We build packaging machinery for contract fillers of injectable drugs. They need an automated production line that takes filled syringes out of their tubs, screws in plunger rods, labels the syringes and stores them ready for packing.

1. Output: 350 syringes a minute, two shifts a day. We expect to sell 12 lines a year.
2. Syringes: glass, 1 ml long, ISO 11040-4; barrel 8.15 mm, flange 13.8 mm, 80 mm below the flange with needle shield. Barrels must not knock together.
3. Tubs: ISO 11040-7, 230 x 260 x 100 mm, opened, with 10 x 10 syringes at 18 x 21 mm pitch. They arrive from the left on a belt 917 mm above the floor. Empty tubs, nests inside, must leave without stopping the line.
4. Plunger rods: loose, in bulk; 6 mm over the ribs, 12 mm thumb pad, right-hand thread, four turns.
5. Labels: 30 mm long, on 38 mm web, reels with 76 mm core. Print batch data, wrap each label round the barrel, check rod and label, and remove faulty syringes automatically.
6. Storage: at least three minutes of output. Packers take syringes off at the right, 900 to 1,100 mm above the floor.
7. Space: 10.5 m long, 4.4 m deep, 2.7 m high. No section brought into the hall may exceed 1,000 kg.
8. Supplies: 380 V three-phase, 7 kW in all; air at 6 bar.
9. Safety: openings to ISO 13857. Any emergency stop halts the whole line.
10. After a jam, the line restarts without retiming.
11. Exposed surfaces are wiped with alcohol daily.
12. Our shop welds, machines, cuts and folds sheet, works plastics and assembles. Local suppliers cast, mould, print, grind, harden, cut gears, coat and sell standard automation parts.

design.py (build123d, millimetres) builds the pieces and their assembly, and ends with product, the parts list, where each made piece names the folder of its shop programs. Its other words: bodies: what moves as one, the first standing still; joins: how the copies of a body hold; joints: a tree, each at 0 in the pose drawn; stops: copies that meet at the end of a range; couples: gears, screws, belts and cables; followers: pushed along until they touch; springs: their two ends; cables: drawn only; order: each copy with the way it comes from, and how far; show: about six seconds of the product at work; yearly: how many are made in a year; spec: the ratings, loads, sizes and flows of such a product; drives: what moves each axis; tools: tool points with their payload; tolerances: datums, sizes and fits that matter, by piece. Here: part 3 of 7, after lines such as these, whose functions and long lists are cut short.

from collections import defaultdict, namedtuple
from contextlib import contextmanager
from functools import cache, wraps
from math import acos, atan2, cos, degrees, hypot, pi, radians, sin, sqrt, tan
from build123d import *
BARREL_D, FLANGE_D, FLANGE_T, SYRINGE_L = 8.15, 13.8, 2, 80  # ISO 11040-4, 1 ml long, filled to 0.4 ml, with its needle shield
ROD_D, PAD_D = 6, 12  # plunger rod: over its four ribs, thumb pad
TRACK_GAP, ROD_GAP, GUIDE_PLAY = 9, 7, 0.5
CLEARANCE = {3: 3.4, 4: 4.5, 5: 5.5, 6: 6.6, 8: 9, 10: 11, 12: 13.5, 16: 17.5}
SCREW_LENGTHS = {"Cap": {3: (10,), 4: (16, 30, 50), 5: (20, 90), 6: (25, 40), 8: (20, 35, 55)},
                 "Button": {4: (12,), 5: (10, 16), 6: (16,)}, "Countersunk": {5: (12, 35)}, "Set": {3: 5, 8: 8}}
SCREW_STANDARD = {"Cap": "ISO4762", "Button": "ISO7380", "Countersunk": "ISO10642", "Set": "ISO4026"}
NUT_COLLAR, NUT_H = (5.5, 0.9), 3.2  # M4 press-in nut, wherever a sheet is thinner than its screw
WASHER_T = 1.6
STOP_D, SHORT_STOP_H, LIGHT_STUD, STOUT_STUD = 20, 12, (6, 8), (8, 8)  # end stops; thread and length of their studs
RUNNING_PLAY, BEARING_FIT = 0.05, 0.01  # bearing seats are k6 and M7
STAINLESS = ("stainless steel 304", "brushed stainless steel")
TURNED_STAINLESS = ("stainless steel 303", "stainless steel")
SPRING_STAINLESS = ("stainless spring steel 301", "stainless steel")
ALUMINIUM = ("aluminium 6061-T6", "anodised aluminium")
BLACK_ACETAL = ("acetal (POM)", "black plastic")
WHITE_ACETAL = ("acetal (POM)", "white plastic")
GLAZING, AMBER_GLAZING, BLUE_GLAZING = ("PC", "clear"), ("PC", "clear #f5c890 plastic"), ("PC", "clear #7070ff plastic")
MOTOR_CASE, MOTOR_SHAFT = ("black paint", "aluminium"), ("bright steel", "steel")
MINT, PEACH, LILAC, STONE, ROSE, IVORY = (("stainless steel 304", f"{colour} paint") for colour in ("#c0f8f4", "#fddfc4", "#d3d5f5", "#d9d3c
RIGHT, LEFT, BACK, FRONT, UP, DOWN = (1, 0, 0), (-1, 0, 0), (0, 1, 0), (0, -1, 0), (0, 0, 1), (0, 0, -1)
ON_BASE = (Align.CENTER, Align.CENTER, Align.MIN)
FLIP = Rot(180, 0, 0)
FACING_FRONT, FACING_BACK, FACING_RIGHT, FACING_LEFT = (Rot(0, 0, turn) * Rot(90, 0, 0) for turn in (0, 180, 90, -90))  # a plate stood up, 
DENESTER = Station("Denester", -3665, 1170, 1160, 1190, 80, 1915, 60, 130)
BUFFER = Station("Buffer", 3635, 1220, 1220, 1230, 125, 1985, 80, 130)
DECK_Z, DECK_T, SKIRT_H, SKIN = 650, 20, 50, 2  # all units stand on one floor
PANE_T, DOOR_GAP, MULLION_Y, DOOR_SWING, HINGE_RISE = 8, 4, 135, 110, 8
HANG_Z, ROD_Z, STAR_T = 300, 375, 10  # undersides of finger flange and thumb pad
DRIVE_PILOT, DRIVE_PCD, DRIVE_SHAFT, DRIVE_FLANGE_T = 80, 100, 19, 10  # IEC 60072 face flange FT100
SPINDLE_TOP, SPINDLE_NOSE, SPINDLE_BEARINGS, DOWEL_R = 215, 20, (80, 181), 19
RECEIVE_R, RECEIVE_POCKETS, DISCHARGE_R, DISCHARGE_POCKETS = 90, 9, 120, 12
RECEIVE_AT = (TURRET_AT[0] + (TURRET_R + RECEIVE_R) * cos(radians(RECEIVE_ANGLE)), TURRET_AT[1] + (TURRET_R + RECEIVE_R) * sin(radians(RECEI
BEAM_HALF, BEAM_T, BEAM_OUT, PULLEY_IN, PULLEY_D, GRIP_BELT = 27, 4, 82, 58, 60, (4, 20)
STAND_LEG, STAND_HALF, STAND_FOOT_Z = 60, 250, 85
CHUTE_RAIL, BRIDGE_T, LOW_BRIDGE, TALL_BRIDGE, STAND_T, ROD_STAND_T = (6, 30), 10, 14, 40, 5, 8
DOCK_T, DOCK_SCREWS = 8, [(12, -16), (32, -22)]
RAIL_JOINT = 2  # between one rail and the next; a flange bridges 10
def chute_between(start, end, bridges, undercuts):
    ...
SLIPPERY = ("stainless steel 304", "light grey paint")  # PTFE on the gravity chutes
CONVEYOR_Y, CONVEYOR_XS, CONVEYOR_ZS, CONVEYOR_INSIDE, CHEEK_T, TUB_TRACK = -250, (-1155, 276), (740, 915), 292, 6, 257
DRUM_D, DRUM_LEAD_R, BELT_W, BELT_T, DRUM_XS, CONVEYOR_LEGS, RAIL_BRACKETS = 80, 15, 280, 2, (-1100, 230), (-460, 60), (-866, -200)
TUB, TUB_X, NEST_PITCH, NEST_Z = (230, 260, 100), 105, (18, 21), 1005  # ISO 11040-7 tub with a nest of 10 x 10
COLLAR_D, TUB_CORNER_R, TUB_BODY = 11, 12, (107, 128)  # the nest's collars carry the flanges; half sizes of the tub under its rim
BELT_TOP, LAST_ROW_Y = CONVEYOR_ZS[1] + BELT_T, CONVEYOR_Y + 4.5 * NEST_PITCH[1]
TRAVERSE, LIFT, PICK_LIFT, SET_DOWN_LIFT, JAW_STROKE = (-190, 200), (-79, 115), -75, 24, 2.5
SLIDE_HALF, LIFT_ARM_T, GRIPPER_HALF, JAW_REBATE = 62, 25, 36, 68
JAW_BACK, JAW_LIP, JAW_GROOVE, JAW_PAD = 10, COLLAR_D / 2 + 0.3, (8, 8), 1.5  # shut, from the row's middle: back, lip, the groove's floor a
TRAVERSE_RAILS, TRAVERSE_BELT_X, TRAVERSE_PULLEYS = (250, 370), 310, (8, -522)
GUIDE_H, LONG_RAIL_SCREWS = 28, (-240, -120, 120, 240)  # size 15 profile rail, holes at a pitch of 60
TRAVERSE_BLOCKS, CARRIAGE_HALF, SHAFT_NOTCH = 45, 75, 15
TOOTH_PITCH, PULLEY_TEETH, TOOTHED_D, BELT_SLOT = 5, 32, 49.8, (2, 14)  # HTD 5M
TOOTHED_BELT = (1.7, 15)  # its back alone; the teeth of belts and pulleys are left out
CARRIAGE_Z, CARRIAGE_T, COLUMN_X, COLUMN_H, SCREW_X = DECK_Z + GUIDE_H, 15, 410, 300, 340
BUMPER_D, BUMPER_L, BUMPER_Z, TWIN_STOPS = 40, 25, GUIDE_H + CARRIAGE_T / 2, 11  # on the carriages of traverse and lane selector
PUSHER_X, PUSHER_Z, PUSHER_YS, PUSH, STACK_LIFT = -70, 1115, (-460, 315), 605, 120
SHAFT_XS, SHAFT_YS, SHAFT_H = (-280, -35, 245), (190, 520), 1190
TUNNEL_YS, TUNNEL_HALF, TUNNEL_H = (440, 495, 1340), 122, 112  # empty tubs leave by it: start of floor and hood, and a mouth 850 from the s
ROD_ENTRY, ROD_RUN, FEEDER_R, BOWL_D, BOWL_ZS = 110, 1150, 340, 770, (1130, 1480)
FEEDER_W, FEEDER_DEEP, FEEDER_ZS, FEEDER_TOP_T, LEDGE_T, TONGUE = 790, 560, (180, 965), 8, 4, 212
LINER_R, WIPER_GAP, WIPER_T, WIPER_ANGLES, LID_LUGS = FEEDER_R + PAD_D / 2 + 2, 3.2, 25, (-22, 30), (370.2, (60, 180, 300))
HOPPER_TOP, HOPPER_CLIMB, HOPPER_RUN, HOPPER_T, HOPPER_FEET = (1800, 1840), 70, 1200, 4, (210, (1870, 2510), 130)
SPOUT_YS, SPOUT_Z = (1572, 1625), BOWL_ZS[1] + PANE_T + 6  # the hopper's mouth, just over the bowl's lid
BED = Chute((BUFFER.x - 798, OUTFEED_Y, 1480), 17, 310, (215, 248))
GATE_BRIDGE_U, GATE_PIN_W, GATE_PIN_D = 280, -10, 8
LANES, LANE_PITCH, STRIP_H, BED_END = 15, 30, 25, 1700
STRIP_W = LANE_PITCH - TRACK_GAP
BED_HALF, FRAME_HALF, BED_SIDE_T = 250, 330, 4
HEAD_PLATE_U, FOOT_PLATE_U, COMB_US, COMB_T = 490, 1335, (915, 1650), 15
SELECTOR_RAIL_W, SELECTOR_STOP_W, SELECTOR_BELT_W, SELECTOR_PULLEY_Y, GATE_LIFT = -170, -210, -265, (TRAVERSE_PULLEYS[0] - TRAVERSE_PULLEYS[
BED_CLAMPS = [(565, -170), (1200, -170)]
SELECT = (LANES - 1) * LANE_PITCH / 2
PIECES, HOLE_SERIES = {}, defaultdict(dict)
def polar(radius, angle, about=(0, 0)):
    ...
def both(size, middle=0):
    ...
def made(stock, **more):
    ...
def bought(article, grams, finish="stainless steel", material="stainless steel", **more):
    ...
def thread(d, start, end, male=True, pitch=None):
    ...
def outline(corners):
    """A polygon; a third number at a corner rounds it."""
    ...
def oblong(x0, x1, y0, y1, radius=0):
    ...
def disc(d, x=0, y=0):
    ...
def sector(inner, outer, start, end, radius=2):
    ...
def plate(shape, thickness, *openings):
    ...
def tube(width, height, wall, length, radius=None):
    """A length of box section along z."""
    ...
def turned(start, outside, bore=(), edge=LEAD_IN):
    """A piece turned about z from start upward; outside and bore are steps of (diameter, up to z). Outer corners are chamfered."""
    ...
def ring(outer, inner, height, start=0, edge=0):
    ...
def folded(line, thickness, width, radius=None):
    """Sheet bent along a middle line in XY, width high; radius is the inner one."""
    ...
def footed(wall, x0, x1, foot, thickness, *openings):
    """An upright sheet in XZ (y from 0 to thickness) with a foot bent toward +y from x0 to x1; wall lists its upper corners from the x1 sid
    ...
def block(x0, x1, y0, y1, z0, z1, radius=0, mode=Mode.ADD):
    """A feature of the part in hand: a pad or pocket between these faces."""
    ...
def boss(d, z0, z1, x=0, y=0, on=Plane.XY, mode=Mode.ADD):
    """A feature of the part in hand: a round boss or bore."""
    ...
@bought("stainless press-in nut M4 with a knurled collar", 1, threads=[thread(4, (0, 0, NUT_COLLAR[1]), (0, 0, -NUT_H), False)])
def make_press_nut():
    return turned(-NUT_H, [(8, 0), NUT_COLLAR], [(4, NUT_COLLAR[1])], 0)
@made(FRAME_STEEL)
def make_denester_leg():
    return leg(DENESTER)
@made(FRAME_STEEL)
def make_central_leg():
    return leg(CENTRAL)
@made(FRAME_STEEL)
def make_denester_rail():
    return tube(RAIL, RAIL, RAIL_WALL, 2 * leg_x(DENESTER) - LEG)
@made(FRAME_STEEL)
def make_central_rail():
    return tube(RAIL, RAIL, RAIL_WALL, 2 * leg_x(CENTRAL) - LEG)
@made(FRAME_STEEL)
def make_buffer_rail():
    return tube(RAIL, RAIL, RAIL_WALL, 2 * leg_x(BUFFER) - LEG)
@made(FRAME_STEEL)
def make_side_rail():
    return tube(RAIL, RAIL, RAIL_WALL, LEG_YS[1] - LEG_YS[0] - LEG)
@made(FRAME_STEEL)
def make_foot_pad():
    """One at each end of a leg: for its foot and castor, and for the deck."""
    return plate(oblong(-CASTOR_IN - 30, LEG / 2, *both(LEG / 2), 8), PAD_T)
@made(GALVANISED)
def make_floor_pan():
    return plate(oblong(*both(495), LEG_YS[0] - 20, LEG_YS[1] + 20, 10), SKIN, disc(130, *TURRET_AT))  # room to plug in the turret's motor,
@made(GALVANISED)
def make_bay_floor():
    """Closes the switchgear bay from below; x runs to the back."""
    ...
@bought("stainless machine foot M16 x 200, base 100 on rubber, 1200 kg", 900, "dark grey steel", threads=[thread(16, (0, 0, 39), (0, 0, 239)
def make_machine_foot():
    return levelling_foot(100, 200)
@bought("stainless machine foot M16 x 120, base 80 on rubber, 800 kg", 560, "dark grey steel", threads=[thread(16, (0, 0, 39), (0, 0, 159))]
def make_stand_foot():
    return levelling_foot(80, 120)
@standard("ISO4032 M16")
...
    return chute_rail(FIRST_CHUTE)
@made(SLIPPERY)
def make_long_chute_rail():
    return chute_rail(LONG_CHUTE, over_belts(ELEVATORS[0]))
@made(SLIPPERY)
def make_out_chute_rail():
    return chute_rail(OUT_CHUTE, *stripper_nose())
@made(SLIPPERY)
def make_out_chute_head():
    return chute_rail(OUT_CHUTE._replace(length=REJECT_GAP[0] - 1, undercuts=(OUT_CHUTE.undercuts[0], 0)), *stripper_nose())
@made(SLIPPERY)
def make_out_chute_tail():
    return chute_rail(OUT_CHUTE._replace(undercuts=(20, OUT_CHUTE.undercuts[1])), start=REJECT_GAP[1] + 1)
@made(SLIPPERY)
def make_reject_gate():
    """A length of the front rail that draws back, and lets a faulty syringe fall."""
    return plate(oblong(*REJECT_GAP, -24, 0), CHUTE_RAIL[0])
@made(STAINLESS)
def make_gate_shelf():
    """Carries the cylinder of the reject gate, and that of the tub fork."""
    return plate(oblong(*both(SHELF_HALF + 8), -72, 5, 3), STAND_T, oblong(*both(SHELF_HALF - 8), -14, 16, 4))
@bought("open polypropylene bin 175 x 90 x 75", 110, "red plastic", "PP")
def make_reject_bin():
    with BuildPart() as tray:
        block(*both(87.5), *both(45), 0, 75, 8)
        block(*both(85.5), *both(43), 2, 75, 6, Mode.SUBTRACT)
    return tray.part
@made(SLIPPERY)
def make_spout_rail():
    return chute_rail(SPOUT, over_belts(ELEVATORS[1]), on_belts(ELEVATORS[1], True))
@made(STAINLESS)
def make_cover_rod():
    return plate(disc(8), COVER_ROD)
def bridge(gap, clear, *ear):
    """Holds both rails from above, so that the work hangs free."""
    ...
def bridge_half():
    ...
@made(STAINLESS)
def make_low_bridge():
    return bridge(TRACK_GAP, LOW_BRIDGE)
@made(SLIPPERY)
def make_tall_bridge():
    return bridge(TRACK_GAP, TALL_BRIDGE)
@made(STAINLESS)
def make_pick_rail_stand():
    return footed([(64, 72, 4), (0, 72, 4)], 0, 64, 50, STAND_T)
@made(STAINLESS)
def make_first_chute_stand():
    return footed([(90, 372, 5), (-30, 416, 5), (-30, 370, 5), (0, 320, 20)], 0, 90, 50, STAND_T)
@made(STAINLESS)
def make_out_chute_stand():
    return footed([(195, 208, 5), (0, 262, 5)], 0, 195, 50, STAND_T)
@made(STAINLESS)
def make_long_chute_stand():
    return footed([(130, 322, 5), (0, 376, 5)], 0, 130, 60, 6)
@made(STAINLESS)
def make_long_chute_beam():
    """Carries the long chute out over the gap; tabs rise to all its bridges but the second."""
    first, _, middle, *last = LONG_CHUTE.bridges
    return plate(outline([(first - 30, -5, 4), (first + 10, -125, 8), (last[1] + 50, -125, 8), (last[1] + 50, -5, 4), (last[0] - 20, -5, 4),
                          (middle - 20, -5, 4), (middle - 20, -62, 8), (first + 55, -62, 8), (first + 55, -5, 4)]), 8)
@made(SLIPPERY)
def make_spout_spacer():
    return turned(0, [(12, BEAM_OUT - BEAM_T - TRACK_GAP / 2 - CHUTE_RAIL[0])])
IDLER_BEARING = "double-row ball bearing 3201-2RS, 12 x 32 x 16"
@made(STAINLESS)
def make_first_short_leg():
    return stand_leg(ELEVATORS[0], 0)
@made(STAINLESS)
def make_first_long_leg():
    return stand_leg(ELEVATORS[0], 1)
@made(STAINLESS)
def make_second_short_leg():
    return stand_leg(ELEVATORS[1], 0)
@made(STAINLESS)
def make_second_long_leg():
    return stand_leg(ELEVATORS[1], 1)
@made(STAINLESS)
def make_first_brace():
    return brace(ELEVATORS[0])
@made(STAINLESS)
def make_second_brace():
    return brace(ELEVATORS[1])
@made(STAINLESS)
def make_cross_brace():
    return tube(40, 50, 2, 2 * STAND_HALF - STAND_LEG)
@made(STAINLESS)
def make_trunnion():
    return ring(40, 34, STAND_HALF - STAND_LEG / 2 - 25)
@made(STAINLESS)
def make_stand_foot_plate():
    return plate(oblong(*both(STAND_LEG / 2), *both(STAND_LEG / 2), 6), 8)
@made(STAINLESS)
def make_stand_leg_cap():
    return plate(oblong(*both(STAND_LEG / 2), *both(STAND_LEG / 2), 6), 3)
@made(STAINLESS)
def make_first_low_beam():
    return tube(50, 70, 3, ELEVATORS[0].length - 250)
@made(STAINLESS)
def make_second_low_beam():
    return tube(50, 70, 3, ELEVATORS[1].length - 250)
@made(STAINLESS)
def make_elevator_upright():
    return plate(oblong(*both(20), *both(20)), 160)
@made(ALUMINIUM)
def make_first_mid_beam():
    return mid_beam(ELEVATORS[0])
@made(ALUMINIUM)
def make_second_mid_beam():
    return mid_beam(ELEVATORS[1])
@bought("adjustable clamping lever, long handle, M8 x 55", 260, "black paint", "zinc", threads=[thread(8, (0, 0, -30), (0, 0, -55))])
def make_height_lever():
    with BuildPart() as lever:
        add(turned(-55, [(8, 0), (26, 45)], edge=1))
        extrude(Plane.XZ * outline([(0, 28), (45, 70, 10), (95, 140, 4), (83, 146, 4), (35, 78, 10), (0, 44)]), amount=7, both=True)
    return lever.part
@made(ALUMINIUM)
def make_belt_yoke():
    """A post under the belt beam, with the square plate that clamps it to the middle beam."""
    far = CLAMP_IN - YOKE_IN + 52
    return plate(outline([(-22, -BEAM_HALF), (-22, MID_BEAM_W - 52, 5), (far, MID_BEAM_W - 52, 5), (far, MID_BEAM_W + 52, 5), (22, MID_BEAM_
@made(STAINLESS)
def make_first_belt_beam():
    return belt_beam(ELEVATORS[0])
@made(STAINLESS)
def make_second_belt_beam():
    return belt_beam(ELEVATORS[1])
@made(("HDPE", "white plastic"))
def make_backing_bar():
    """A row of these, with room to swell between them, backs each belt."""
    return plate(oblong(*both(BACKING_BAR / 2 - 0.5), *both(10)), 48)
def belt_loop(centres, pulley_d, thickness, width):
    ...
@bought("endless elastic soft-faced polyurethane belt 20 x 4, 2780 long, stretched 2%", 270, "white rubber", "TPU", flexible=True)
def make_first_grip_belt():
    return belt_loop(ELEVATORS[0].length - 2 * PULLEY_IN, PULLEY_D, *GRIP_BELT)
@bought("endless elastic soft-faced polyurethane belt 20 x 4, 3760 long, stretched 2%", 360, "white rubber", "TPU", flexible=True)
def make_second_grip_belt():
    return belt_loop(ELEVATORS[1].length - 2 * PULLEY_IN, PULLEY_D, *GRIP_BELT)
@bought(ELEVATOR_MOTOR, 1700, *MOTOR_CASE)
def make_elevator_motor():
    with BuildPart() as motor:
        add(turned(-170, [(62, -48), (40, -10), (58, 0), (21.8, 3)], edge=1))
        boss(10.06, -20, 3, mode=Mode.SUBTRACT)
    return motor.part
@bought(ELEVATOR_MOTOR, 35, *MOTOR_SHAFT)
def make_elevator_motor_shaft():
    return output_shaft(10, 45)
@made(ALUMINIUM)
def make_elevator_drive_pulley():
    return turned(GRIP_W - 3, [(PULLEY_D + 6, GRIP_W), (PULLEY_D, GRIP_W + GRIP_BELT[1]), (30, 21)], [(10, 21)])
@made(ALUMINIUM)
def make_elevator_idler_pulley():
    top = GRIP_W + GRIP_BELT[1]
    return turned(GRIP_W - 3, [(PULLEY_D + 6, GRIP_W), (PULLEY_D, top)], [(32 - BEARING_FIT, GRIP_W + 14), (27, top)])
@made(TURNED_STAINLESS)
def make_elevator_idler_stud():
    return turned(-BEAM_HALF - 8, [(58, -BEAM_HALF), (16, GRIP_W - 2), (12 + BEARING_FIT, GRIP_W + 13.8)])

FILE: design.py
@bought(IDLER_BEARING, 40, "ground steel", "bearing steel")
def make_idler_bearing_outer():
    return ring(32, 20.1, 16)


@bought(IDLER_BEARING, 20, "ground steel", "bearing steel")
def make_idler_bearing_inner():
    return ring(20, 12, 16)


@bought("large washer ISO 7093 for M6", 3)
def make_large_washer():
    return ring(18, 6.4, WASHER_T)


@made(("stainless steel 304", "dark grey paint"))
def make_elevator_hood():
    """Covers the place where the belts let go."""
    return folded([(-112, 1.5), (75, 1.5), (75, -42)], 3, 30, 4.5)


@made(ALUMINIUM)
def make_hood_bridge():
    half = BEAM_OUT
    return plate(outline([(-half - 12, -5), (-half, -5), (-half, 42, 4), (-12, 42, 4), (-12, 64, 4), (12, 64, 4), (12, 42, 4), (half, 42, 4), (half, -5), (half + 12, -5), (half + 12, 54, 4), (24, 54, 4), (24, 76, 4),
                          (-24, 76, 4), (-24, 54, 4), (-half - 12, 54, 4)]), 15)


# ======== Denester: tub conveyor
DRUM_MOTOR = "drum motor 80 x 286, 230 V 120 W, 30:1"
IDLER_DRUM = "stainless conveyor roller 80 x 286 with sealed bearings"


def tension_slot():
    """The return stud comes 12 nearer to take the belt on, and goes 4 further to tension it."""
    return oblong(-20.5, 12.5, *both(8.5), 8)


@made(STAINLESS)
def make_denester_deck():
    return deck_plate(DENESTER, disc(DRIVE_PILOT, TRAVERSE_BELT_X, TRAVERSE_PULLEYS[0]), Pos(TRAVERSE_BELT_X, TRAVERSE_PULLEYS[1]) * Rot(0, 0, -90) * tension_slot())


@made(LILAC)
def make_conveyor_side():
    return plate(oblong(*CONVEYOR_XS, *CONVEYOR_ZS, 20), CHEEK_T, oblong(DRUM_XS[0] - 15, DRUM_XS[0] + 35, *both(4.5, CONVEYOR_ZS[1] - DRUM_D / 2), 4.4))  # slot to tension and track the belt


@made(STAINLESS)
def make_conveyor_bed():
    y = (CONVEYOR_INSIDE - 3) / 2
    return folded([(-y, -45), (-y, -1.5), (y, -1.5), (y, -45)], 3, DRUM_XS[1] - DRUM_XS[0] - DRUM_D - 10, 4.5)


@made(STAINLESS)
def make_conveyor_leg():
    return footed([(100, 140, 6), (0, 140, 6)], 0, 100, 48, STAND_T)


def drum_shell():
    return turned(3, [(DRUM_D, CONVEYOR_INSIDE - 3)], [(20.06, 9.9), (74, CONVEYOR_INSIDE - 9.9), (20.06, CONVEYOR_INSIDE - 3)], 0)


@bought(DRUM_MOTOR, 4300)
def make_drum_motor():
    with BuildPart() as axle:
        add(turned(0, [(20, 10), (60, CONVEYOR_INSIDE - 10), (20, CONVEYOR_INSIDE)], edge=0))
        block(0, DRUM_LEAD_R + 5, *both(5), 0, 2.5)  # outlet of the lead
    return axle.part


@bought("rubber cable bush for a 12 mm hole", 1, "black rubber", "rubber EPDM")
def make_cable_bush():
    return turned(-4, [(12, 0), (15, 2)], [(7.2, 2)])


@bought(DRUM_MOTOR, 1900)
def make_drum_motor_shell():
    return drum_shell()


@bought(IDLER_DRUM, 1000)
def make_idler_drum_axle():
    return turned(0, [(20, 10), (25, CONVEYOR_INSIDE - 10), (20, CONVEYOR_INSIDE)], edge=0)


@bought(IDLER_DRUM, 1500)
def make_idler_drum():
    return drum_shell()


@bought("endless elastic polyurethane conveyor belt 280 x 2, 2820 long", 1950, "dark grey rubber", "TPU", flexible=True)
def make_tub_belt():
    """Stretched 3.5% onto its drums."""
    return belt_loop(DRUM_XS[1] - DRUM_XS[0], DRUM_D, BELT_T, BELT_W)


@made(STAINLESS)
def make_tub_rail():
    return plate(oblong(0, -110 - CONVEYOR_XS[0], *both(10)), 6)


@made(BLACK_ACETAL)
def make_tub_rail_bracket():
    nose = TUB_TRACK / 2 + 6 - CONVEYOR_INSIDE / 2 - CHEEK_T
    return plate(outline([(0, 0), (19, 0, 5), (19, 180, 5), (nose, 180, 3), (nose, 135), (0, 115, 6)]), 25)


@made(ALUMINIUM)
def make_tub_stop():
    """Bridges the belt, and halts the tub under the jaws."""
    inner = CONVEYOR_INSIDE / 2 + CHEEK_T
    half = [(inner + 19, 25, 5), (inner + 19, -29), (inner, -29), (inner, 5, 4)]
    return plate(outline(half + [(-c[0], *c[1:]) for c in half[::-1]]), 12)


@made(BLACK_ACETAL)
def make_tub_fork():
    """Its horns take the tub's two leading corners, and centre it against the stop."""
    length, width = TUB_BODY
    touch = polar(TUB_CORNER_R + 0.1, 60, (length - TUB_CORNER_R, width - TUB_CORNER_R))
    tip, root = (polar(run, -30, touch) for run in (-4.5, 9))
    half = [(length + 17, width + 12, 4), (tip[0], width + 12, 3), (*tip, 1), (*root, 5)]
    return plate(outline(half + [(c[0], -c[1], c[2]) for c in half[::-1]]), 10)


@made(BLACK_ACETAL)
def make_tub_gate():
    """Goes in between the corners of two tubs, and keeps the next one out of the pusher's way."""
    half = [(27, 0), (27, -10, 2), (5, -10, 4.5), (5, -22, 3)]
    return plate(outline(half + [(-c[0], *c[1:]) for c in half[::-1]]), 10)


@bought("tub with a nest of filled syringes, ISO 11040-7", 1100, "white plastic", "PS", prop=True)
def make_tub():
    (length, width), high, nest = TUB_BODY, TUB[2], NEST_Z - BELT_TOP
    with BuildPart() as tub:
        block(*both(length), *both(width), 0, high, TUB_CORNER_R)
        block(*both(TUB[0] / 2), *both(TUB[1] / 2), high - 3, high, 14)
        block(*both(length - 1.5), *both(width - 1.5), 1.5, high, TUB_CORNER_R - 1.5, Mode.SUBTRACT)
        block(*both(length - 1), *both(width - 18), nest - 12, nest - 10)
        with Locations((0, -NEST_PITCH[1] / 2, nest)), GridLocations(*NEST_PITCH, 10, 9):
            add(turned(-SYRINGE_L, [(BARREL_D, -11), (COLLAR_D, 0), (FLANGE_D, FLANGE_T)], edge=0))  # a syringe in its collar
        with Locations((0, 4.5 * NEST_PITCH[1], nest - 11)), GridLocations(*NEST_PITCH, 10, 1):
            Cylinder(COLLAR_D / 2, 11, align=ON_BASE)
            Cylinder(TRACK_GAP / 2, 24, mode=Mode.SUBTRACT)
    return tub.part


@bought("filled syringe 1 ml long, ISO 11040-4", 6, "#e8f0f8 plastic", "glass", prop=True)
def make_syringe():
    return turned(-SYRINGE_L, [(7, -54), (BARREL_D, 0), (FLANGE_D, FLANGE_T)], edge=0)


@made(ALUMINIUM)
def make_sensor_boom():
    return plate(outline([(-30, 30, 10), (-30, -200, 15), (-105, -200, 8), (-105, -260, 8), (115, -260, 8), (115, -200, 8), (30, -200, 15), (30, 30, 10)]), 30)


@bought("light-grid bar that finds the rows of a nest, 200 long, 24 V", 420, "#8a5a86 paint", "aluminium")
def make_nest_sensor():
    return plate(oblong(*both(102), *both(18), 4), 50)


@bought("safety light curtain type 4, 150 high, with two muting sensors on its arms, 24 V: sender or receiver", 370, "yellow paint", "aluminium")
def make_light_curtain():
    """Watches the window that the tubs come in by."""
    with BuildPart() as curtain:
        block(*both(14), -70, 160, 0, 25, 3)
        block(*both(52), 20, 40, 0, 25, 3)
    return curtain.part


# ======== Denester: traverse, lift and row gripper
def profile_rail(length):
    half = [(7.5, 0), (7.5, 4), (5.5, 6), (5.5, 9), (7.5, 11), (7.5, 15)]
    with BuildPart() as rail:
        extrude(Plane.YZ * outline(half + [(-y, z) for y, z in half[::-1]]), amount=length / 2, both=True)
    return rail.part


GUIDEWAY = "wiped ball guideway, size 15"


@bought(GUIDEWAY, 775, "ground steel", "bearing steel")
def make_long_guide_rail():
    return profile_rail(550)


@bought(GUIDEWAY, 410, "ground steel", "bearing steel")
def make_short_guide_rail():
    return profile_rail(290)


@bought(GUIDEWAY, 200, "ground steel", "bearing steel")
def make_guide_block():
    half = [(17, GUIDE_H), (17, 4.5), (7.55, 4.5), (5.55, 6.05), (5.55, 8.97), (7.55, 10.97), (7.55, 15.05)]
    with BuildPart() as runner:
        extrude(Plane.YZ * outline(half + [(-y, z) for y, z in half[::-1]]), amount=30, both=True)
    return runner.part


@bought("toothed pulley HTD 5M, 32 teeth, flanged, bore 19", 140, "aluminium", "aluminium")
def make_toothed_pulley():
    return turned(-13, [(40, 4.5), (56, 6), (TOOTHED_D, 21.5), (56, 23)], [(DRIVE_SHAFT, 23)], 0)


@made(ALUMINIUM)
def make_return_pulley():
    return turned(4, [(56, 6), (TOOTHED_D, 24)], [(32 - BEARING_FIT, 21), (27, 24)])


@made(TURNED_STAINLESS, threads=[thread(16, (0, 0, -37), (0, 0, -14))])
def make_return_stud():
    return turned(-37, [(16, 0), (30, 3), (16, 5), (12 + BEARING_FIT, 20.8)])


@bought("endless toothed belt HTD 5M x 15, 1220 long", 85, "black rubber", "rubber", flexible=True)
def make_traverse_belt():
    return belt_loop(TRAVERSE_PULLEYS[0] - TRAVERSE_PULLEYS[1], TOOTHED_D, *TOOTHED_BELT)


@made(ALUMINIUM)
def make_belt_clamp():
    """The belt's back lies in the slot, and seven of its teeth in a row of holes beside it."""
    with BuildPart() as clamp:
        block(*both(20), *both(11), 0, 6.5 + BELT_SLOT[1])
        block(*both(21), *both(BELT_SLOT[0] / 2), 6.5, 6.5 + BELT_SLOT[1], mode=Mode.SUBTRACT)
    return clamp.part


def on_stud(stud, d, height):
    return turned(-stud[1], [(stud[0], 0), (d, height)])


def stud_thread(stud):
    return [thread(stud[0], (0, 0, 0), (0, 0, -stud[1]))]


@bought("stainless stop pin 20 x 40, coated with polyurethane, on an M8 stud", 85, "black plastic", threads=stud_thread(STOUT_STUD))
def make_tall_end_stop():
    return on_stud(STOUT_STUD, STOP_D, 40)


@bought("rubber end stop 20 x 12 on an M6 stud", 8, "black rubber", "rubber", threads=stud_thread(LIGHT_STUD))
def make_short_end_stop():
    return on_stud(LIGHT_STUD, STOP_D, SHORT_STOP_H)


@bought("rubber buffer 40 x 25, 60 Shore A, between steel plates, on an M8 stud", 90, "black rubber", "rubber", threads=stud_thread(STOUT_STUD))
def make_carriage_bumper():
    """Points along the travel, so that its rubber is squeezed."""
    return on_stud(STOUT_STUD, BUMPER_D, BUMPER_L)


@made(ALUMINIUM)
def make_traverse_carriage():
    """The notch passes the servo's shaft while the rear bumper gives."""
    return plate(oblong(TRAVERSE_RAILS[0] - 25, COLUMN_X + 30, *both(CARRIAGE_HALF), 6), CARRIAGE_T,
                 oblong(*both(SHAFT_NOTCH, TRAVERSE_BELT_X), *both(SHAFT_NOTCH, CARRIAGE_HALF), 8))


@made(ALUMINIUM)
def make_lift_column():
    return plate(oblong(*both(60), 0, COLUMN_H), 20)


@made(ALUMINIUM)
def make_lift_top_plate():
    return plate(oblong(SCREW_X - 45, COLUMN_X + 20, *both(50), 6), 15, disc(36.04, SCREW_X))


@made(ALUMINIUM)
def make_lift_slide():
    return plate(oblong(*both(SLIDE_HALF), 0, 70), 12)


@made(ALUMINIUM)
def make_nut_shelf():
    return plate(outline([(COLUMN_X - GUIDE_H, -50), (COLUMN_X - GUIDE_H, SLIDE_HALF), (SCREW_X - 28, SLIDE_HALF, 3), (SCREW_X - 28, -22, 6), (SCREW_X + 20, -50, 6)]), 12, disc(20, SCREW_X))


@made(ALUMINIUM)
def make_lift_arm():
    """Rises beside the conveyor's end and reaches over the tub."""
    edge = COLUMN_X - GUIDE_H + 4
    return plate(outline([(300, 0, 6), (edge, 0, 6), (edge, 220, 30), (306, 330, 30), (306, 430, 6), (245, 430, 10), (245, 490, 6), (-40, 490, 6), (-40, 400, 6), (240, 400, 10), (240, 335, 20), (300, 255, 20)]), LIFT_ARM_T)


@made(ALUMINIUM)
def make_motor_stool():
    return turned(0, [(84, 76)], [(56, 66), (50, 76)])


BALL_SCREW = "ground ball screw 16 x 20 with flanged nut, 288 of thread"
SCREW_SUPPORT = "fixed bearing unit FK12 with lock nut"
LIFT_SERVO = "AC servo motor 400 W 1.27 N m with absolute encoder and 24 V spring brake, 60 flange"
GRIPPER = "air cylinder with two parallel jaws, 2.5 mm a jaw, 120 N at 5 bar"


@bought(BALL_SCREW, 480, "bright steel", "bearing steel")
def make_lift_screw():
    return turned(12 - COLUMN_H, [(16, 0), (12, 36), (10, 51)])


@bought(BALL_SCREW, 240, "grey steel", "bearing steel")
def make_lift_nut():
    return turned(-57, [(28, -10), (48, 0)], [(16.06, 0)])


@bought(SCREW_SUPPORT, 200, "blackened steel", "steel")
def make_screw_support():
    return turned(0, [(36, 15), (54, 25)], [(18.06, 4), (26.1, 21), (18.06, 25)], 0)


@bought(SCREW_SUPPORT, 70, "bright steel", "steel")
def make_screw_support_sleeve():
    return turned(0, [(18, 4.05), (26, 20.95), (18, 35)], [(12, 35)], 0)


@bought("bellows coupling with clamp hubs 10 / 14, 10 N m", 55, "aluminium", "aluminium")
def make_lift_coupling():
    return coupling(32, 40, 10, 14)


@bought(LIFT_SERVO, 1700, *MOTOR_CASE)
def make_lift_servo():
    return bare_servo(60, 130, 50, 14)


@bought(LIFT_SERVO, 60, *MOTOR_SHAFT)
def make_lift_servo_shaft():
    return output_shaft(14, 30)


@bought(GRIPPER, 1100, "dark grey anodised aluminium", "aluminium")
def make_gripper():
    with BuildPart() as body:
        block(*both(50), *both(GRIPPER_HALF), 0, 90, 3)
        for side in (-1, 1):
            block(*both(20.05), *sorted((side * JAW_BACK, side * (JAW_BACK + 12 + JAW_STROKE))), 0, 10, mode=Mode.SUBTRACT)
            block(*both(26.05), *sorted((side * JAW_BACK, side * (JAW_BACK + 12 + JAW_STROKE))), 10, 20.1, mode=Mode.SUBTRACT)
    return body.part


@bought(GRIPPER, 180, "blackened steel", "steel")
def make_gripper_finger():
    with BuildPart() as slide:
        block(*both(20), JAW_BACK, JAW_BACK + 12, -28, 10.05)
        block(*both(26), JAW_BACK, JAW_BACK + 12, 10.05, 20.05)
    return slide.part


@made(("aluminium 6061-T6", "#d3d5f5 anodised aluminium"))
def make_row_jaw():
    """Its lip goes under the flanges of a whole row, and stops short of the nest's collars."""
    with BuildPart() as jaw:
        block(*both(95), -1.5, 98, 0, 6)
        block(*both(96), -2, JAW_REBATE, JAW_BACK - JAW_LIP, 6, mode=Mode.SUBTRACT)
        block(*both(96), 0, JAW_GROOVE[1], JAW_BACK - JAW_GROOVE[0], 6, mode=Mode.SUBTRACT)
    return jaw.part


@bought("self-adhesive silicone strip 7 x 1.5, 40 Shore A, 190 long", 2, "#c8641e rubber", "silicone")
def make_jaw_pad():
    """Gives 0.4 on the rim of each flange, so that the row can't swing."""
    return plate(oblong(*both(95), 0, 7), JAW_PAD)


@bought("valve and sensor box for a gripper, 24 V", 900, "black paint", "aluminium")
def make_head_box():
    with BuildPart() as box:
        block(*both(70), 0, 125, 0, 60, 8)
        block(*both(70), -24, 8, 0, 4, 3)
        block(*both(42), 35, 95, 58, 60, 10, Mode.SUBTRACT)
    return box.part


@made(ALUMINIUM)
def make_vibrator_pedestal():
    return turned(0, [(110, 300)])


@bought("electromagnetic linear feeder with controller, 230 V 25 W", 4800, "dark grey paint", "steel")
def make_linear_feeder():
    with BuildPart() as feeder:
        block(-125, 40, -55, 35, 0, 12, 4)
        block(-120, 35, -52, 8, 12, 64, 3)
        block(-128, 30, -54, 10, 68, 80, 3)
        for x in (-118, 26):
            block(x, x + 3, -45, 0, 60, 70)
    return feeder.part


# ======== Denester: collector. Empty tubs are stacked with their nests in them
PUSHER = "guided rodless air cylinder 20 x 605 with end cushions and reed switches, 150 N at 5 bar"
STACKER = "non-rotating air cylinder 25 x 120 with reed switches, 240 N at 5 bar"


@bought(PUSHER, 1700, "anodised aluminium", "aluminium")
def make_pusher_cylinder():
    with BuildPart() as barrel:
        block(*both(18), -14, PUSHER_YS[1] - PUSHER_YS[0] + 14, 0, 40)
        block(*both(5.05), 38, 118 + PUSH, 0, 12, mode=Mode.SUBTRACT)
        block(*both(10.05), 38, 118 + PUSH, 12, 30.1, mode=Mode.SUBTRACT)
    return barrel.part


@bought(PUSHER, 200, "dark grey anodised aluminium", "aluminium")
def make_pusher_carriage():
    with BuildPart() as carriage:
        block(*both(17), 38, 118, -15, -0.5)
        block(*both(5), 38, 118, -0.5, 12.05)
        block(*both(10), 38, 118, 12.05, 30.05)
    return carriage.part


@made(TURNED_STAINLESS)
def make_pusher_post():
    return turned(0, [(25, PUSHER_Z - DECK_Z)])


@made(("aluminium 6061-T6", "black anodised aluminium"))
def make_pusher_paddle():
    return plate(outline([(-17, -1), (-17, -175, 6), (280, -175, 6), (280, -125, 6), (25, -125, 15), (17, -1)]), 10)


@made(STAINLESS)
def make_tub_slide():
    return plate(oblong(*both(TUB[0] / 2 - 10), 0, 362, 6), 5)


@made(TURNED_STAINLESS)
def make_tub_slide_post():
    return turned(0, [(30, BELT_TOP - 5 - DECK_Z)])


@made(STAINLESS)
def make_tunnel_floor():
    return plate(oblong(*both(TUNNEL_HALF), *TUNNEL_YS[::2]), 5)


@made(STAINLESS)
def make_tunnel_hood():
    x, top = TUNNEL_HALF - SKIN / 2, TUNNEL_H - SKIN / 2
    return folded([(-x, 0), (-x, top), (x, top), (x, 0)], SKIN, TUNNEL_YS[2] - TUNNEL_YS[1])


def collector_shaft(x0, x1, left, right, window):
    y0 = SHAFT_YS[0]
    with BuildPart() as shaft:
        add(folded([(x0 + 1, left), (x0 + 1, y0 + 1), (x1 - 1, y0 + 1), (x1 - 1, right)], SKIN, SHAFT_H))
        extrude(Plane.XZ.offset(-y0) * window, amount=-SKIN, mode=Mode.SUBTRACT)
    return shaft.part


@made(LILAC)
def make_service_shaft():
    return collector_shaft(*SHAFT_XS[:2], SHAFT_YS[1], SHAFT_YS[0] + 30, oblong(-253, -47, 440, 520, 4))


@made(LILAC)
def make_stack_shaft():
    with BuildPart() as shaft:
        add(collector_shaft(*SHAFT_XS[1:], SHAFT_YS[0] + 228, SHAFT_YS[1], oblong(*both(122, TUB_X), 250, 375, 4)))
        block(*both(5, SHAFT_XS[2]), SHAFT_YS[0] + 30, SHAFT_YS[1], 480, SHAFT_H, mode=Mode.SUBTRACT)  # the stack comes out toward the side door
    return shaft.part


@made(LILAC)
def make_collector_base():
    return plate(oblong(SHAFT_XS[0] - 25, SHAFT_XS[2] + 25, SHAFT_YS[0] - 8, SHAFT_YS[1] + 8, 6), 5,
                 oblong(SHAFT_XS[0] + 15, SHAFT_XS[1] - 12, SHAFT_YS[0] + 20, SHAFT_YS[1] - 20, 10), oblong(SHAFT_XS[1] + 15, SHAFT_XS[2] - 15, SHAFT_YS[0] + 20, SHAFT_YS[1] - 20, 10))


@made(SPRING_STAINLESS)
def make_stack_pawl():
    """The rim of a rising tub bends it aside, and then rests on it."""
    return folded([(0.4, 0), (0.4, 25), (29.5, 95)], 0.8, 120, 4)


@bought(STACKER, 900, "anodised aluminium", "aluminium")
def make_stack_cylinder():
    with BuildPart() as barrel:
        block(*both(42), *both(22), 0, 10, 3)
        block(*both(22), *both(22), 10, 190, 4)
        boss(25.1, 30, 45 + STACK_LIFT, mode=Mode.SUBTRACT)
        block(*both(8.05), *both(8.05), 160, 190, mode=Mode.SUBTRACT)
    return barrel.part


@bought(STACKER, 450, "chrome", "steel")
def make_stack_rod():
    with BuildPart() as rod:
        boss(25, 30, 45)
        block(*both(8), *both(8), 45, BELT_TOP - 5 - DECK_Z)
    return rod.part


@made(STAINLESS)
def make_stack_platform():
    return plate(oblong(*both(80), *both(80), 10), 5)


# ======== Rod feeder
def feeder_exit():
    """Where the rods' circle meets their track."""
    return polar(RECEIVE_R + ROD_RUN, ROD_ENTRY, RECEIVE_AT)


def feeder_at():
    return polar(FEEDER_R, ROD_ENTRY - 90, feeder_exit())


def rod_track():
    start = (*polar(-TONGUE - RAIL_JOINT, ROD_ENTRY, feeder_exit()), BOWL_ZS[0] + SPINDLE_TOP + LEDGE_T - 1)
    return chute_between(start, (*polar(RECEIVE_R + PAD_D / 2 + 0.6, ROD_ENTRY, RECEIVE_AT), DECK_Z + ROD_Z + 2), (70, 280, 525, 640, 880), (20, 45))


@made(SLIPPERY)
def make_rod_track_rail():
    return chute_rail(rod_track())


@made(SLIPPERY)
def make_rod_bridge():
    return bridge(ROD_GAP, LOW_BRIDGE)


@made(STAINLESS)
def make_rod_track_stand():
    return footed([(110, 475, 5), (-45, 528, 5), (-45, 478, 5), (0, 400, 20)], 0, 110, 65, ROD_STAND_T)


@made(STAINLESS)
def make_feeder_leg():
    return tube(STAND_LEG, STAND_LEG, 4, FEEDER_ZS[1] - STAND_FOOT_Z - 8, 6)


@made(STAINLESS)
def make_feeder_top():
    return plate(oblong(*both(FEEDER_W / 2), *both(FEEDER_DEEP / 2), 8), FEEDER_TOP_T, disc(160))


@made(("stainless steel 304", "dark grey paint"))
def make_feeder_cover():
    return band(FEEDER_W, FEEDER_DEEP, FEEDER_ZS[1] - FEEDER_ZS[0] - 1, 3)

@made(ALUMINIUM)
def make_bowl_post():
    return turned(0, [(50, BOWL_ZS[0] - DECK_T - FEEDER_ZS[1] - FEEDER_TOP_T)])


@made(ALUMINIUM)
def make_bowl_base():
    return plate(disc(BOWL_D), DECK_T, disc(DRIVE_PILOT))


@made(STAINLESS)
def make_bowl_ledge():
    """Rods drop into the gap between disc and ledge, hang by their pads, and leave along the tongue."""
    with BuildPart() as ledge:
        with BuildSketch():
            Circle(BOWL_D / 2 - SKIN - 0.1)
            Circle(FEEDER_R + ROD_GAP / 2, mode=Mode.SUBTRACT)
            add(oblong(*both(22, FEEDER_R), 38, TONGUE, 3))
            Circle(FEEDER_R - ROD_GAP / 2 + 0.7, mode=Mode.SUBTRACT)  # leaves a point that takes over from the disc
            add(oblong(*both(ROD_GAP / 2, FEEDER_R), 0, TONGUE + 1), mode=Mode.SUBTRACT)
        extrude(amount=LEDGE_T)
    return ledge.part


@made(STAINLESS)
def make_bowl_wall():
    with BuildPart() as wall:
        extrude(sector(BOWL_D / 2 - SKIN, BOWL_D / 2, 35, 394.8, 0), amount=BOWL_ZS[1] - BOWL_ZS[0] - 1, dir=UP)
        extrude(sector(FEEDER_R, BOWL_D, 18, 34.9, 0), amount=SPINDLE_TOP + LEDGE_T + 3, dir=UP, mode=Mode.SUBTRACT)  # lets the tongue and the hanging rods out
    return wall.part


@made(STAINLESS)
def make_bowl_liner():
    """Keeps lying rods over the gap until they drop in."""
    return plate(sector(LINER_R, LINER_R + SKIN, WIPER_ANGLES[1] + 0.2, WIPER_ANGLES[0] + 359.8, 0), 50)


@made(WHITE_ACETAL)
def make_bowl_wiper():
    """The pads of hanging rods pass under it; it turns all others back onto the disc."""
    (start, end), outer = WIPER_ANGLES, BOWL_D / 2 - SKIN - 1
    face = [polar(LINER_R + 1, start), (*polar(FEEDER_R - 14, start + 14), 40), (*polar(FEEDER_R - 14, end - 18), 40), polar(LINER_R - 3, end)]
    return plate(outline(face + [polar(outer, angle) for angle in range(end, start - 1, -13)]), WIPER_T)


@made(GLAZING)
def make_bowl_lid():
    return plate(disc(BOWL_D), PANE_T, oblong(*both(CONVEYOR_INSIDE / 2), *(round(y - feeder_at()[1]) for y in SPOUT_YS), 8))


@made(STAINLESS)
def make_feeder_disc():
    return plate(disc(2 * FEEDER_R - ROD_GAP), LEDGE_T, disc(SPINDLE_NOSE + 0.2))


@made(WHITE_ACETAL)
def make_feeder_cone():
    with BuildPart() as cone:
        revolve(Plane.XZ * outline([(11, 0), (90, 0), (90, 10), (15, 45), (4.5, 45), (4.5, 3), (11, 3)]), Axis.Z)
    return cone.part


FEEDER_MOTOR = "three-phase gear motor 230 V 370 W, 20:1"


@bought(FEEDER_MOTOR, 6500, *MOTOR_CASE)
def make_feeder_motor():
    return flanged_drive(84, 90, 80, 180)


@bought(FEEDER_MOTOR, 120, *MOTOR_SHAFT)
def make_feeder_motor_shaft():
    return output_shaft(DRIVE_SHAFT, 55)


@made(STAINLESS)
def make_hopper_cheek():
    floor = HOPPER_FEET[2] + 12
    slot = Pos(*HOPPER_TOP) * Rot(0, 0, -HOPPER_CLIMB) * oblong(HOPPER_RUN - 25, HOPPER_RUN + 10, *both(4.5), 4.4)  # to tension and track the belt
    return plate(outline([(1840, floor), (2540, floor), (2540, 210, 20), (2330, 560, 60), (2695, 960, 30), (2695, 1150, 10), (2165, 1150, 40), (1880, 1945, 10), (1715, 1945, 20), (1565, 1645, 20), (1565, SPOUT_Z, 4),
                          (1805, SPOUT_Z, 30), (2090, 620, 60), (1840, 210, 20)]), HOPPER_T, slot)


@made(STAINLESS)
def make_hopper_floor():
    return folded([(2685, 1140), (2685, 1003), (2300, 650), (2160, 650), (2142, 700)], SKIN, CONVEYOR_INSIDE)


@made(("stainless steel 304", "#f0c0dc paint"))
def make_hopper_hood():
    return folded([(1870, 1936), (1723, 1936), (SPOUT_YS[0], 1640), (SPOUT_YS[0], SPOUT_Z)], SKIN, CONVEYOR_INSIDE)


@made(("stainless steel 304", "#f0c0dc paint"))
def make_hopper_spout():
    """Reaches back under the head drum, and runs on down as the guard of the belt's return."""
    return folded([(SPOUT_YS[1], SPOUT_Z), (SPOUT_YS[1], 1590), (1770, 1744), (2141, 703)], SKIN, CONVEYOR_INSIDE)


@made(STAINLESS)
def make_hopper_foot_bar():
    return plate(oblong(*both(HOPPER_FEET[0] + 25), *both(30)), 12)


@made(STAINLESS)
def make_hopper_tie():
    """Steadies the hopper on the feeder's stand."""
    return plate(oblong(*both(CONVEYOR_INSIDE / 2), 1550, 2030, 3), STAND_T, oblong(*both(90), 1640, 1940, 30))


@bought("endless elastic cleated polyurethane belt 280 x 2, 2550 long", 2100, "#f0c0dc rubber", "TPU", flexible=True)
def make_hopper_belt():
    """Stretched 4% onto its drums."""
    with BuildPart() as belt:
        add(belt_loop(HOPPER_RUN, DRUM_D, BELT_T, BELT_W))
        with Locations((HOPPER_RUN / 2, 0, 0)), GridLocations(165, DRUM_D + 16, 8, 2):
            Box(4, 14, BELT_W, align=ON_BASE)
    return belt.part


# ======== Buffer
@made(STAINLESS)
def make_buffer_deck():
    return deck_plate(BUFFER)


def comb(lower, thickness, *openings):
    """A cross plate with a tooth under each lane strip; lower is the right half of its outline below the bed."""
    slots = [oblong(*both(6, y), -105, 0, 5.5) for y in (LANE_PITCH * k - SELECT for k in range(LANES))]
    half = [(BED_HALF, -STRIP_H), *lower]
    return plate(outline(half + [(-c[0], *c[1:]) for c in half[::-1]]), thickness, *slots, *openings)


@made(ALUMINIUM)
def make_head_plate():
    return comb([(BED_HALF, -195, 6), (FRAME_HALF, -195), (FRAME_HALF, -660)], DECK_T, disc(DRIVE_PILOT, SELECTOR_PULLEY_Y, SELECTOR_BELT_W), oblong(*both(250), -600, -360, 30),
                Pos(-SELECTOR_PULLEY_Y, SELECTOR_BELT_W) * Rot(0, 0, 180) * tension_slot())


@made(ALUMINIUM)
def make_foot_plate():
    return comb([(BED_HALF, -200, 6), (FRAME_HALF, -200), (FRAME_HALF, -425)], COMB_T, oblong(*both(220), -370, -170, 30))


@made(ALUMINIUM)
def make_lane_comb():
    return comb([(BED_HALF, -155)], COMB_T)


@made(("HDPE", "white plastic"))
def make_lane_strip():
    return plate(oblong(0, BED_END - HEAD_PLATE_U, *both(STRIP_W / 2)), STRIP_H)


@made(("HDPE", "white plastic"))
def make_selector_strip():
    return plate(oblong(0, HEAD_PLATE_U - BED.length - 4, *both(STRIP_W / 2)), STRIP_H)


@made(("stainless steel 304", "#e2f0fc paint"))
def make_bed_side():
    return plate(outline([(HEAD_PLATE_U, -5), (HEAD_PLATE_U, -188), (FOOT_PLATE_U + 30, -188, 6), (FOOT_PLATE_U + 30, -160, 6), (BED_END + 15, -160, 8), (BED_END + 15, -5, 8)]), BED_SIDE_T,
                 oblong(HEAD_PLATE_U + 70, COMB_US[0] - 12, -150, -45, 10), oblong(COMB_US[0] + COMB_T + 12, FOOT_PLATE_U - 60, -150, -45, 10))


def bed_point(u, w):
    """A place on the bed as the buffer's stand sees it: from the station's middle and from its deck."""
    x, z = polar(u, -BED.fall, polar(w, 90 - BED.fall, (BED.start[0] - BUFFER.x, BED.start[2] - DECK_Z)))
    return round(x, 1), round(z, 1)


@made(LILAC)
def make_bed_stand():
    def lug(u, w):
        return [(*bed_point(u + 45, -240), 10), (*bed_point(u + 45, w + 45), 40), (*bed_point(u - 45, w + 45), 40), (*bed_point(u - 45, -240), 10)]

    (high, _), (low, _) = BED_CLAMPS
    wall = [(*bed_point(FOOT_PLATE_U + COMB_T + 5, -375), 5), (*bed_point(low - 70, -375), 10), (*bed_point(low - 70, -280), 10), *lug(*BED_CLAMPS[1]), *lug(*BED_CLAMPS[0]), (*bed_point(HEAD_PLATE_U - 5, -240), 5)]
    window = outline([(*bed_point(u, w), 25) for u, w in ((725, -275), (900, -275), (900, -425), (725, -425))])
    return footed(wall, -535, 370, 55, 6, window)


@made(ALUMINIUM)
def make_bed_spacer():
    return turned(0, [(36, FRAME_HALF - BED_HALF - BED_SIDE_T)])


@made(SLIPPERY)
def make_infeed_rail():
    return bevelled(chute_rail(BED))


@made(("stainless steel 304", "#e2f0fc paint"))
def make_infeed_stand():
    return footed([(-545, 680, 20), (*bed_point(295, -5), 4), (*bed_point(10, -5), 4), (*bed_point(10, -50), 4), (*bed_point(120, -60), 20), (-595, 625, 10)], -595, -545, 50, STAND_T)


@made(ALUMINIUM)
def make_selector_carriage():
    """Carries two strips, and their gate on an ear."""
    half, low = LANE_PITCH - TRACK_GAP / 2, SELECTOR_BELT_W + 12
    ear = [(half, -45, 8), (half + 62, -30, 4), (half + 62, 0, 4), (half + 14, 0, 4), (half + 14, -STRIP_H, 6.5)]
    return plate(outline([(-half, low), (half, low), *ear, (-half, -STRIP_H)]), 30, oblong(*both(6), -105, 0, 5.5))


@made(SLIPPERY)
def make_gate_bridge():
    return bridge(TRACK_GAP, TALL_BRIDGE, (-bridge_half(), 4, 4), (-87, 4, 3), (-87, -25, 3))


@made(STAINLESS)
def make_docking_plate():
    """Holds a rail's end in line with the next unit: the rod track at the bowl, and the spout at the buffer."""
    return plate(oblong(-28, 42, -64, 0, 3), DOCK_T)


GATE_CYLINDER = "free-mount non-rotating air cylinder 16 x 45, 30 N at 1.5 bar"


@bought(GATE_CYLINDER, 110, "black anodised aluminium", "aluminium")
def make_gate_cylinder():
    with BuildPart() as barrel:
        block(*both(19), 0, 90, 0, 20, 2)
        block(*both(19), -14, 5, 0, 3, 2)
        boss(16.1, -30 - GATE_LIFT, -20, 0, 10, Plane.XZ, Mode.SUBTRACT)
        block(*both(3.55), -1, 21, 6.45, 13.55, mode=Mode.SUBTRACT)
    return barrel.part


@bought(GATE_CYLINDER, 40, "chrome", "steel", threads=[thread(5, (0, -46, 10), (0, -56, 10))])
def make_gate_rod():
    with BuildPart() as rod:
        boss(16, -30, -20, 0, 10, Plane.XZ)
        block(*both(3.5), -46, 20, 6.5, 13.5)
        boss(5, 46, 56, 0, 10, Plane.XZ)
    return rod.part


@made(WHITE_ACETAL, threads=[thread(4, (0, 0, 2.2), (0, 0, 7))])
def make_long_gate_tip():
    """Goes in from the side between two barrels, under their flanges."""
    r, shank, tip = GATE_PIN_D / 2, STRIP_W, -STRIP_W - 8.5
    with BuildPart() as pin:
        revolve(Plane.XZ * outline([(0, tip), (0.5, tip), (2.2, tip + 3), (2.2, -shank), (r, -shank), (r, 0), (1.55, 0), (1.55, 2.2), (2, 2.2), (2, 6.5), (1.5, 7), (0, 7)]), Axis.Z)
    return pin.part


@made(ALUMINIUM)
def make_gate_portal():
    half = [(BED_HALF, -24), (BED_HALF, 84, 5), (0, 84), (0, 46), (BED_HALF - 14, 46, 6), (BED_HALF - 14, -24)]
    return plate(outline(half[:2] + [(-c[0], *c[1:]) for c in (half[1], half[0], half[5], half[4])] + half[4:]), COMB_T)


@made(BLACK_ACETAL)
def make_end_gate():
    return plate(oblong(*both(BED_HALF - 10), 0, 25), 12)


@made(STAINLESS)
def make_upper_sensor_arm():
    return plate(outline([(-20, -110, 4), (20, -110, 4), (20, 120, 10), (160, 120, 10), (160, 95, 4), (185, 95, 4), (185, 150, 4), (-190, 150, 4), (-190, 120, 4), (-20, 120, 10)]), STAND_T)


@made(STAINLESS)
def make_lower_sensor_arm():
    return plate(outline([(-20, -110, 4), (20, -110, 4), (20, 175, 4), (-135, 175, 4), (-135, 120, 4), (-110, 120, 4), (-110, 150, 10), (-20, 150, 10)]), STAND_T)


# ======== Layout: every copy is placed once, in the order of assembly
PLACES, WHERE, STEPS_WITH, BODIES = defaultdict(list), {}, {}, defaultdict(list, frame=[])
JOINS, JOINTS, STOPS, COUPLES, FOLLOWERS, SPRINGS, DRIVES, CABLES, TOOL_POINTS = ([] for _ in range(9))
ORDER, PHOTOCELLS = [], {}
open_steps, open_bodies = [ORDER], ["frame"]


def point(place, *local):
    return [round(v, 3) for v in (place * Pos(*local or (0, 0, 0))).position]


def direction(place, local=UP):
    return [round(v, 6) for v in (place * Pos(*local)).position - place.position]


def way_in(place, way, travel):
    """way: the side that it comes from, in the piece's own axes, or a list of moves from its place outward."""
    return {"path": [direction(place, move) for move in way]} if isinstance(way, list) else {"from": direction(place, way), "travel": travel}


def put(name, place, way=UP, travel=150, body=None, along_with=False, **joins):
    """One copy and its step. Each further word is a join, to one copy or several."""
    PLACES[name].append(place)
    copy = f"{name}-{len(PLACES[name])}"
    WHERE[copy], STEPS_WITH[copy] = place, open_steps[-1]
    BODIES[body or open_bodies[-1]].append(copy)
    if along_with:
        open_steps[-1][-1]["put"].append(copy)
    elif isinstance(way, str):
        open_steps[-1].append({"put": [copy], "in_place": way})
    else:
        open_steps[-1].append({"put": [copy], **way_in(place, way, travel)})
    for kind, others in joins.items():
        JOINS.extend([copy, other, kind] for other in ([others] if isinstance(others, str) else others))
    return copy


def unit(fixed, moving, place, body, way=UP, travel=150, on=None):
    """A bought unit: its fixed and its moving part go in together."""
    return put(fixed, place, way, travel, body=on), put(moving, place, body=body, along_with=True)


@contextmanager
def aside(name, way=UP, travel=400, place=Location()):
    """What is put inside is built on the bench and goes in as one."""
    open_steps.append([])
    yield
    steps = open_steps.pop()
    open_steps[-1] += [{"group": name, "steps": steps}, {"put": ["@" + name], **way_in(place, way, travel)}]


@contextmanager
def riding(body):
    open_bodies.append(body)
    yield
    open_bodies.pop()


def hole(copy, kind, d, place, reach, head=0):
    """Adds to the piece's hole series a hole that runs down the z of place."""
    local = WHERE[copy].inverse() * place
    start, along = local.position, Vector(direction(local, DOWN))
    series, key = HOLE_SERIES[copy.rpartition("-")[0]], tuple(round(v, 2) + 0 for v in (*start, *along))
    if key not in series or series[key][:2] == (kind, d) and series[key][4] < reach:
        series[key] = (kind, d, start, along, reach, head)

def screws(d, face, points, grip, through, into, kind="Cap", bite=None, sunk=0, out=()):
    """Screws whose heads bear on face, or sunk below it; they pass grip of the copies in through and bite into a tapped hole. out: the rest of their way out."""
    length = next(n for n in SCREW_LENGTHS[kind][d] if n >= grip - sunk + (bite or (1.5 if kind == "Cap" else 1.2) * d))
    name = f"{kind} screw M{d}x{length}"
    PIECES[name] = {"bought": f"{SCREW_STANDARD[kind]} M{d}x{length}", "finish": "stainless steel"}
    style, head = ("counterbored", sunk) if sunk else ("countersunk", round(2.24 * d + 0.1, 1)) if kind == "Countersunk" else ("clear", 0)
    for k, (x, y) in enumerate(points):
        seat = face * Pos(x, y, -sunk)
        put(name, seat, [(0, 0, length + sunk + 5), *out] if out else UP, length + sunk + 5, along_with=k > 0)
        for copy in [through] if isinstance(through, str) else through:
            hole(copy, style, CLEARANCE[d], seat, grip - sunk, head)
        if into:
            hole(into if isinstance(into, str) else into[k * len(into) // len(points)], "tapped", d, face * Pos(x, y, -grip), length + sunk - grip)


def into_sheet(face, points, grip, through, into, thickness, kind="Button", sunk=0):
    """M4 screws into nuts that are pressed into the back of a sheet before it is fitted."""
    for k, (x, y) in enumerate(points):
        sheet = into if isinstance(into, str) else into[k * len(into) // len(points)]
        steps, name = STEPS_WITH[sheet], sheet + " with nuts"
        n = next(n for n, step in enumerate(steps) if step.get("group") == name or step.get("put") == [sheet])
        if "put" in steps[n]:
            steps[n:n + 1] = [{"group": name, "steps": [{"put": [sheet]}]}, {**steps[n], "put": ["@" + name]}]
        open_steps.append(steps[n]["steps"])
        put("Press nut", face * Pos(x, y, -grip - thickness), DOWN, 10, next(body for body, members in BODIES.items() if sheet in members), press=sheet)
        open_steps.pop()
        hole(sheet, "drilled", NUT_COLLAR[0], face * Pos(x, y, -grip), thickness)
    screws(4, face, points, grip, through, [], kind, thickness + NUT_H - 0.2, sunk)


def set_screw(d, hub, place, tip, outside):
    """A set screw in a hub, along the x of place, that bears at radius tip."""
    length = SCREW_LENGTHS["Set"][d]
    name = f"Set screw M{d}x{length}"
    PIECES[name] = {"bought": f"{SCREW_STANDARD['Set']} M{d}x{length}", "finish": "stainless steel"}
    put(name, place * Pos(tip + length, 0, 0) * FACING_RIGHT, travel=length + 5)
    hole(hub, "tapped", d, place * Pos(outside, 0, 0) * FACING_RIGHT, outside - tip)


def joint(name, kind, place, axis=UP, span=None, on=None, **more):
    """A joint that moves the body of the same name."""
    JOINTS.append({"name": name, "type": kind, "on": on or open_bodies[-1], "moves": name, "at": point(place), "axis": direction(place, axis),
                   **({"range": list(span)} if span else {}), **more})


def drive(name, motor, rated, peak, speed, **more):
    DRIVES.append({"joint": name, "by": list(motor), "rated": rated, "peak": peak, "speed": speed, **more})


def stop(name, at, *between):
    STOPS.append({"joint": name, "at": at, "between": list(between)})


def copies(name, piece):
    return [piece.moved(place) for place in PLACES[name]]


Base = namedtuple("Base", "at deck legs gear earths")


def feet(name, floor, pads, height):
    """Levelling feet with their lock nuts, under pads whose underside is at height."""
    for k, (at, pad) in enumerate(zip(floor, pads)):
        put("Foot nut", at * Pos(0, 0, height - 14.8), DOWN, along_with=k > 0)
        hole(pad, "tapped", 16, at * Pos(0, 0, height) * FLIP, 30)
    for k, at in enumerate(floor):
        put(name, at, DOWN, 250, along_with=k > 0)


def earth_stud(place, metal):
    """A screw on bare metal for one earth wire; its ring lug and toothed washer are left out"""
    screws(4, place, [(0, 0)], 0, [], metal, "Button")
    return place
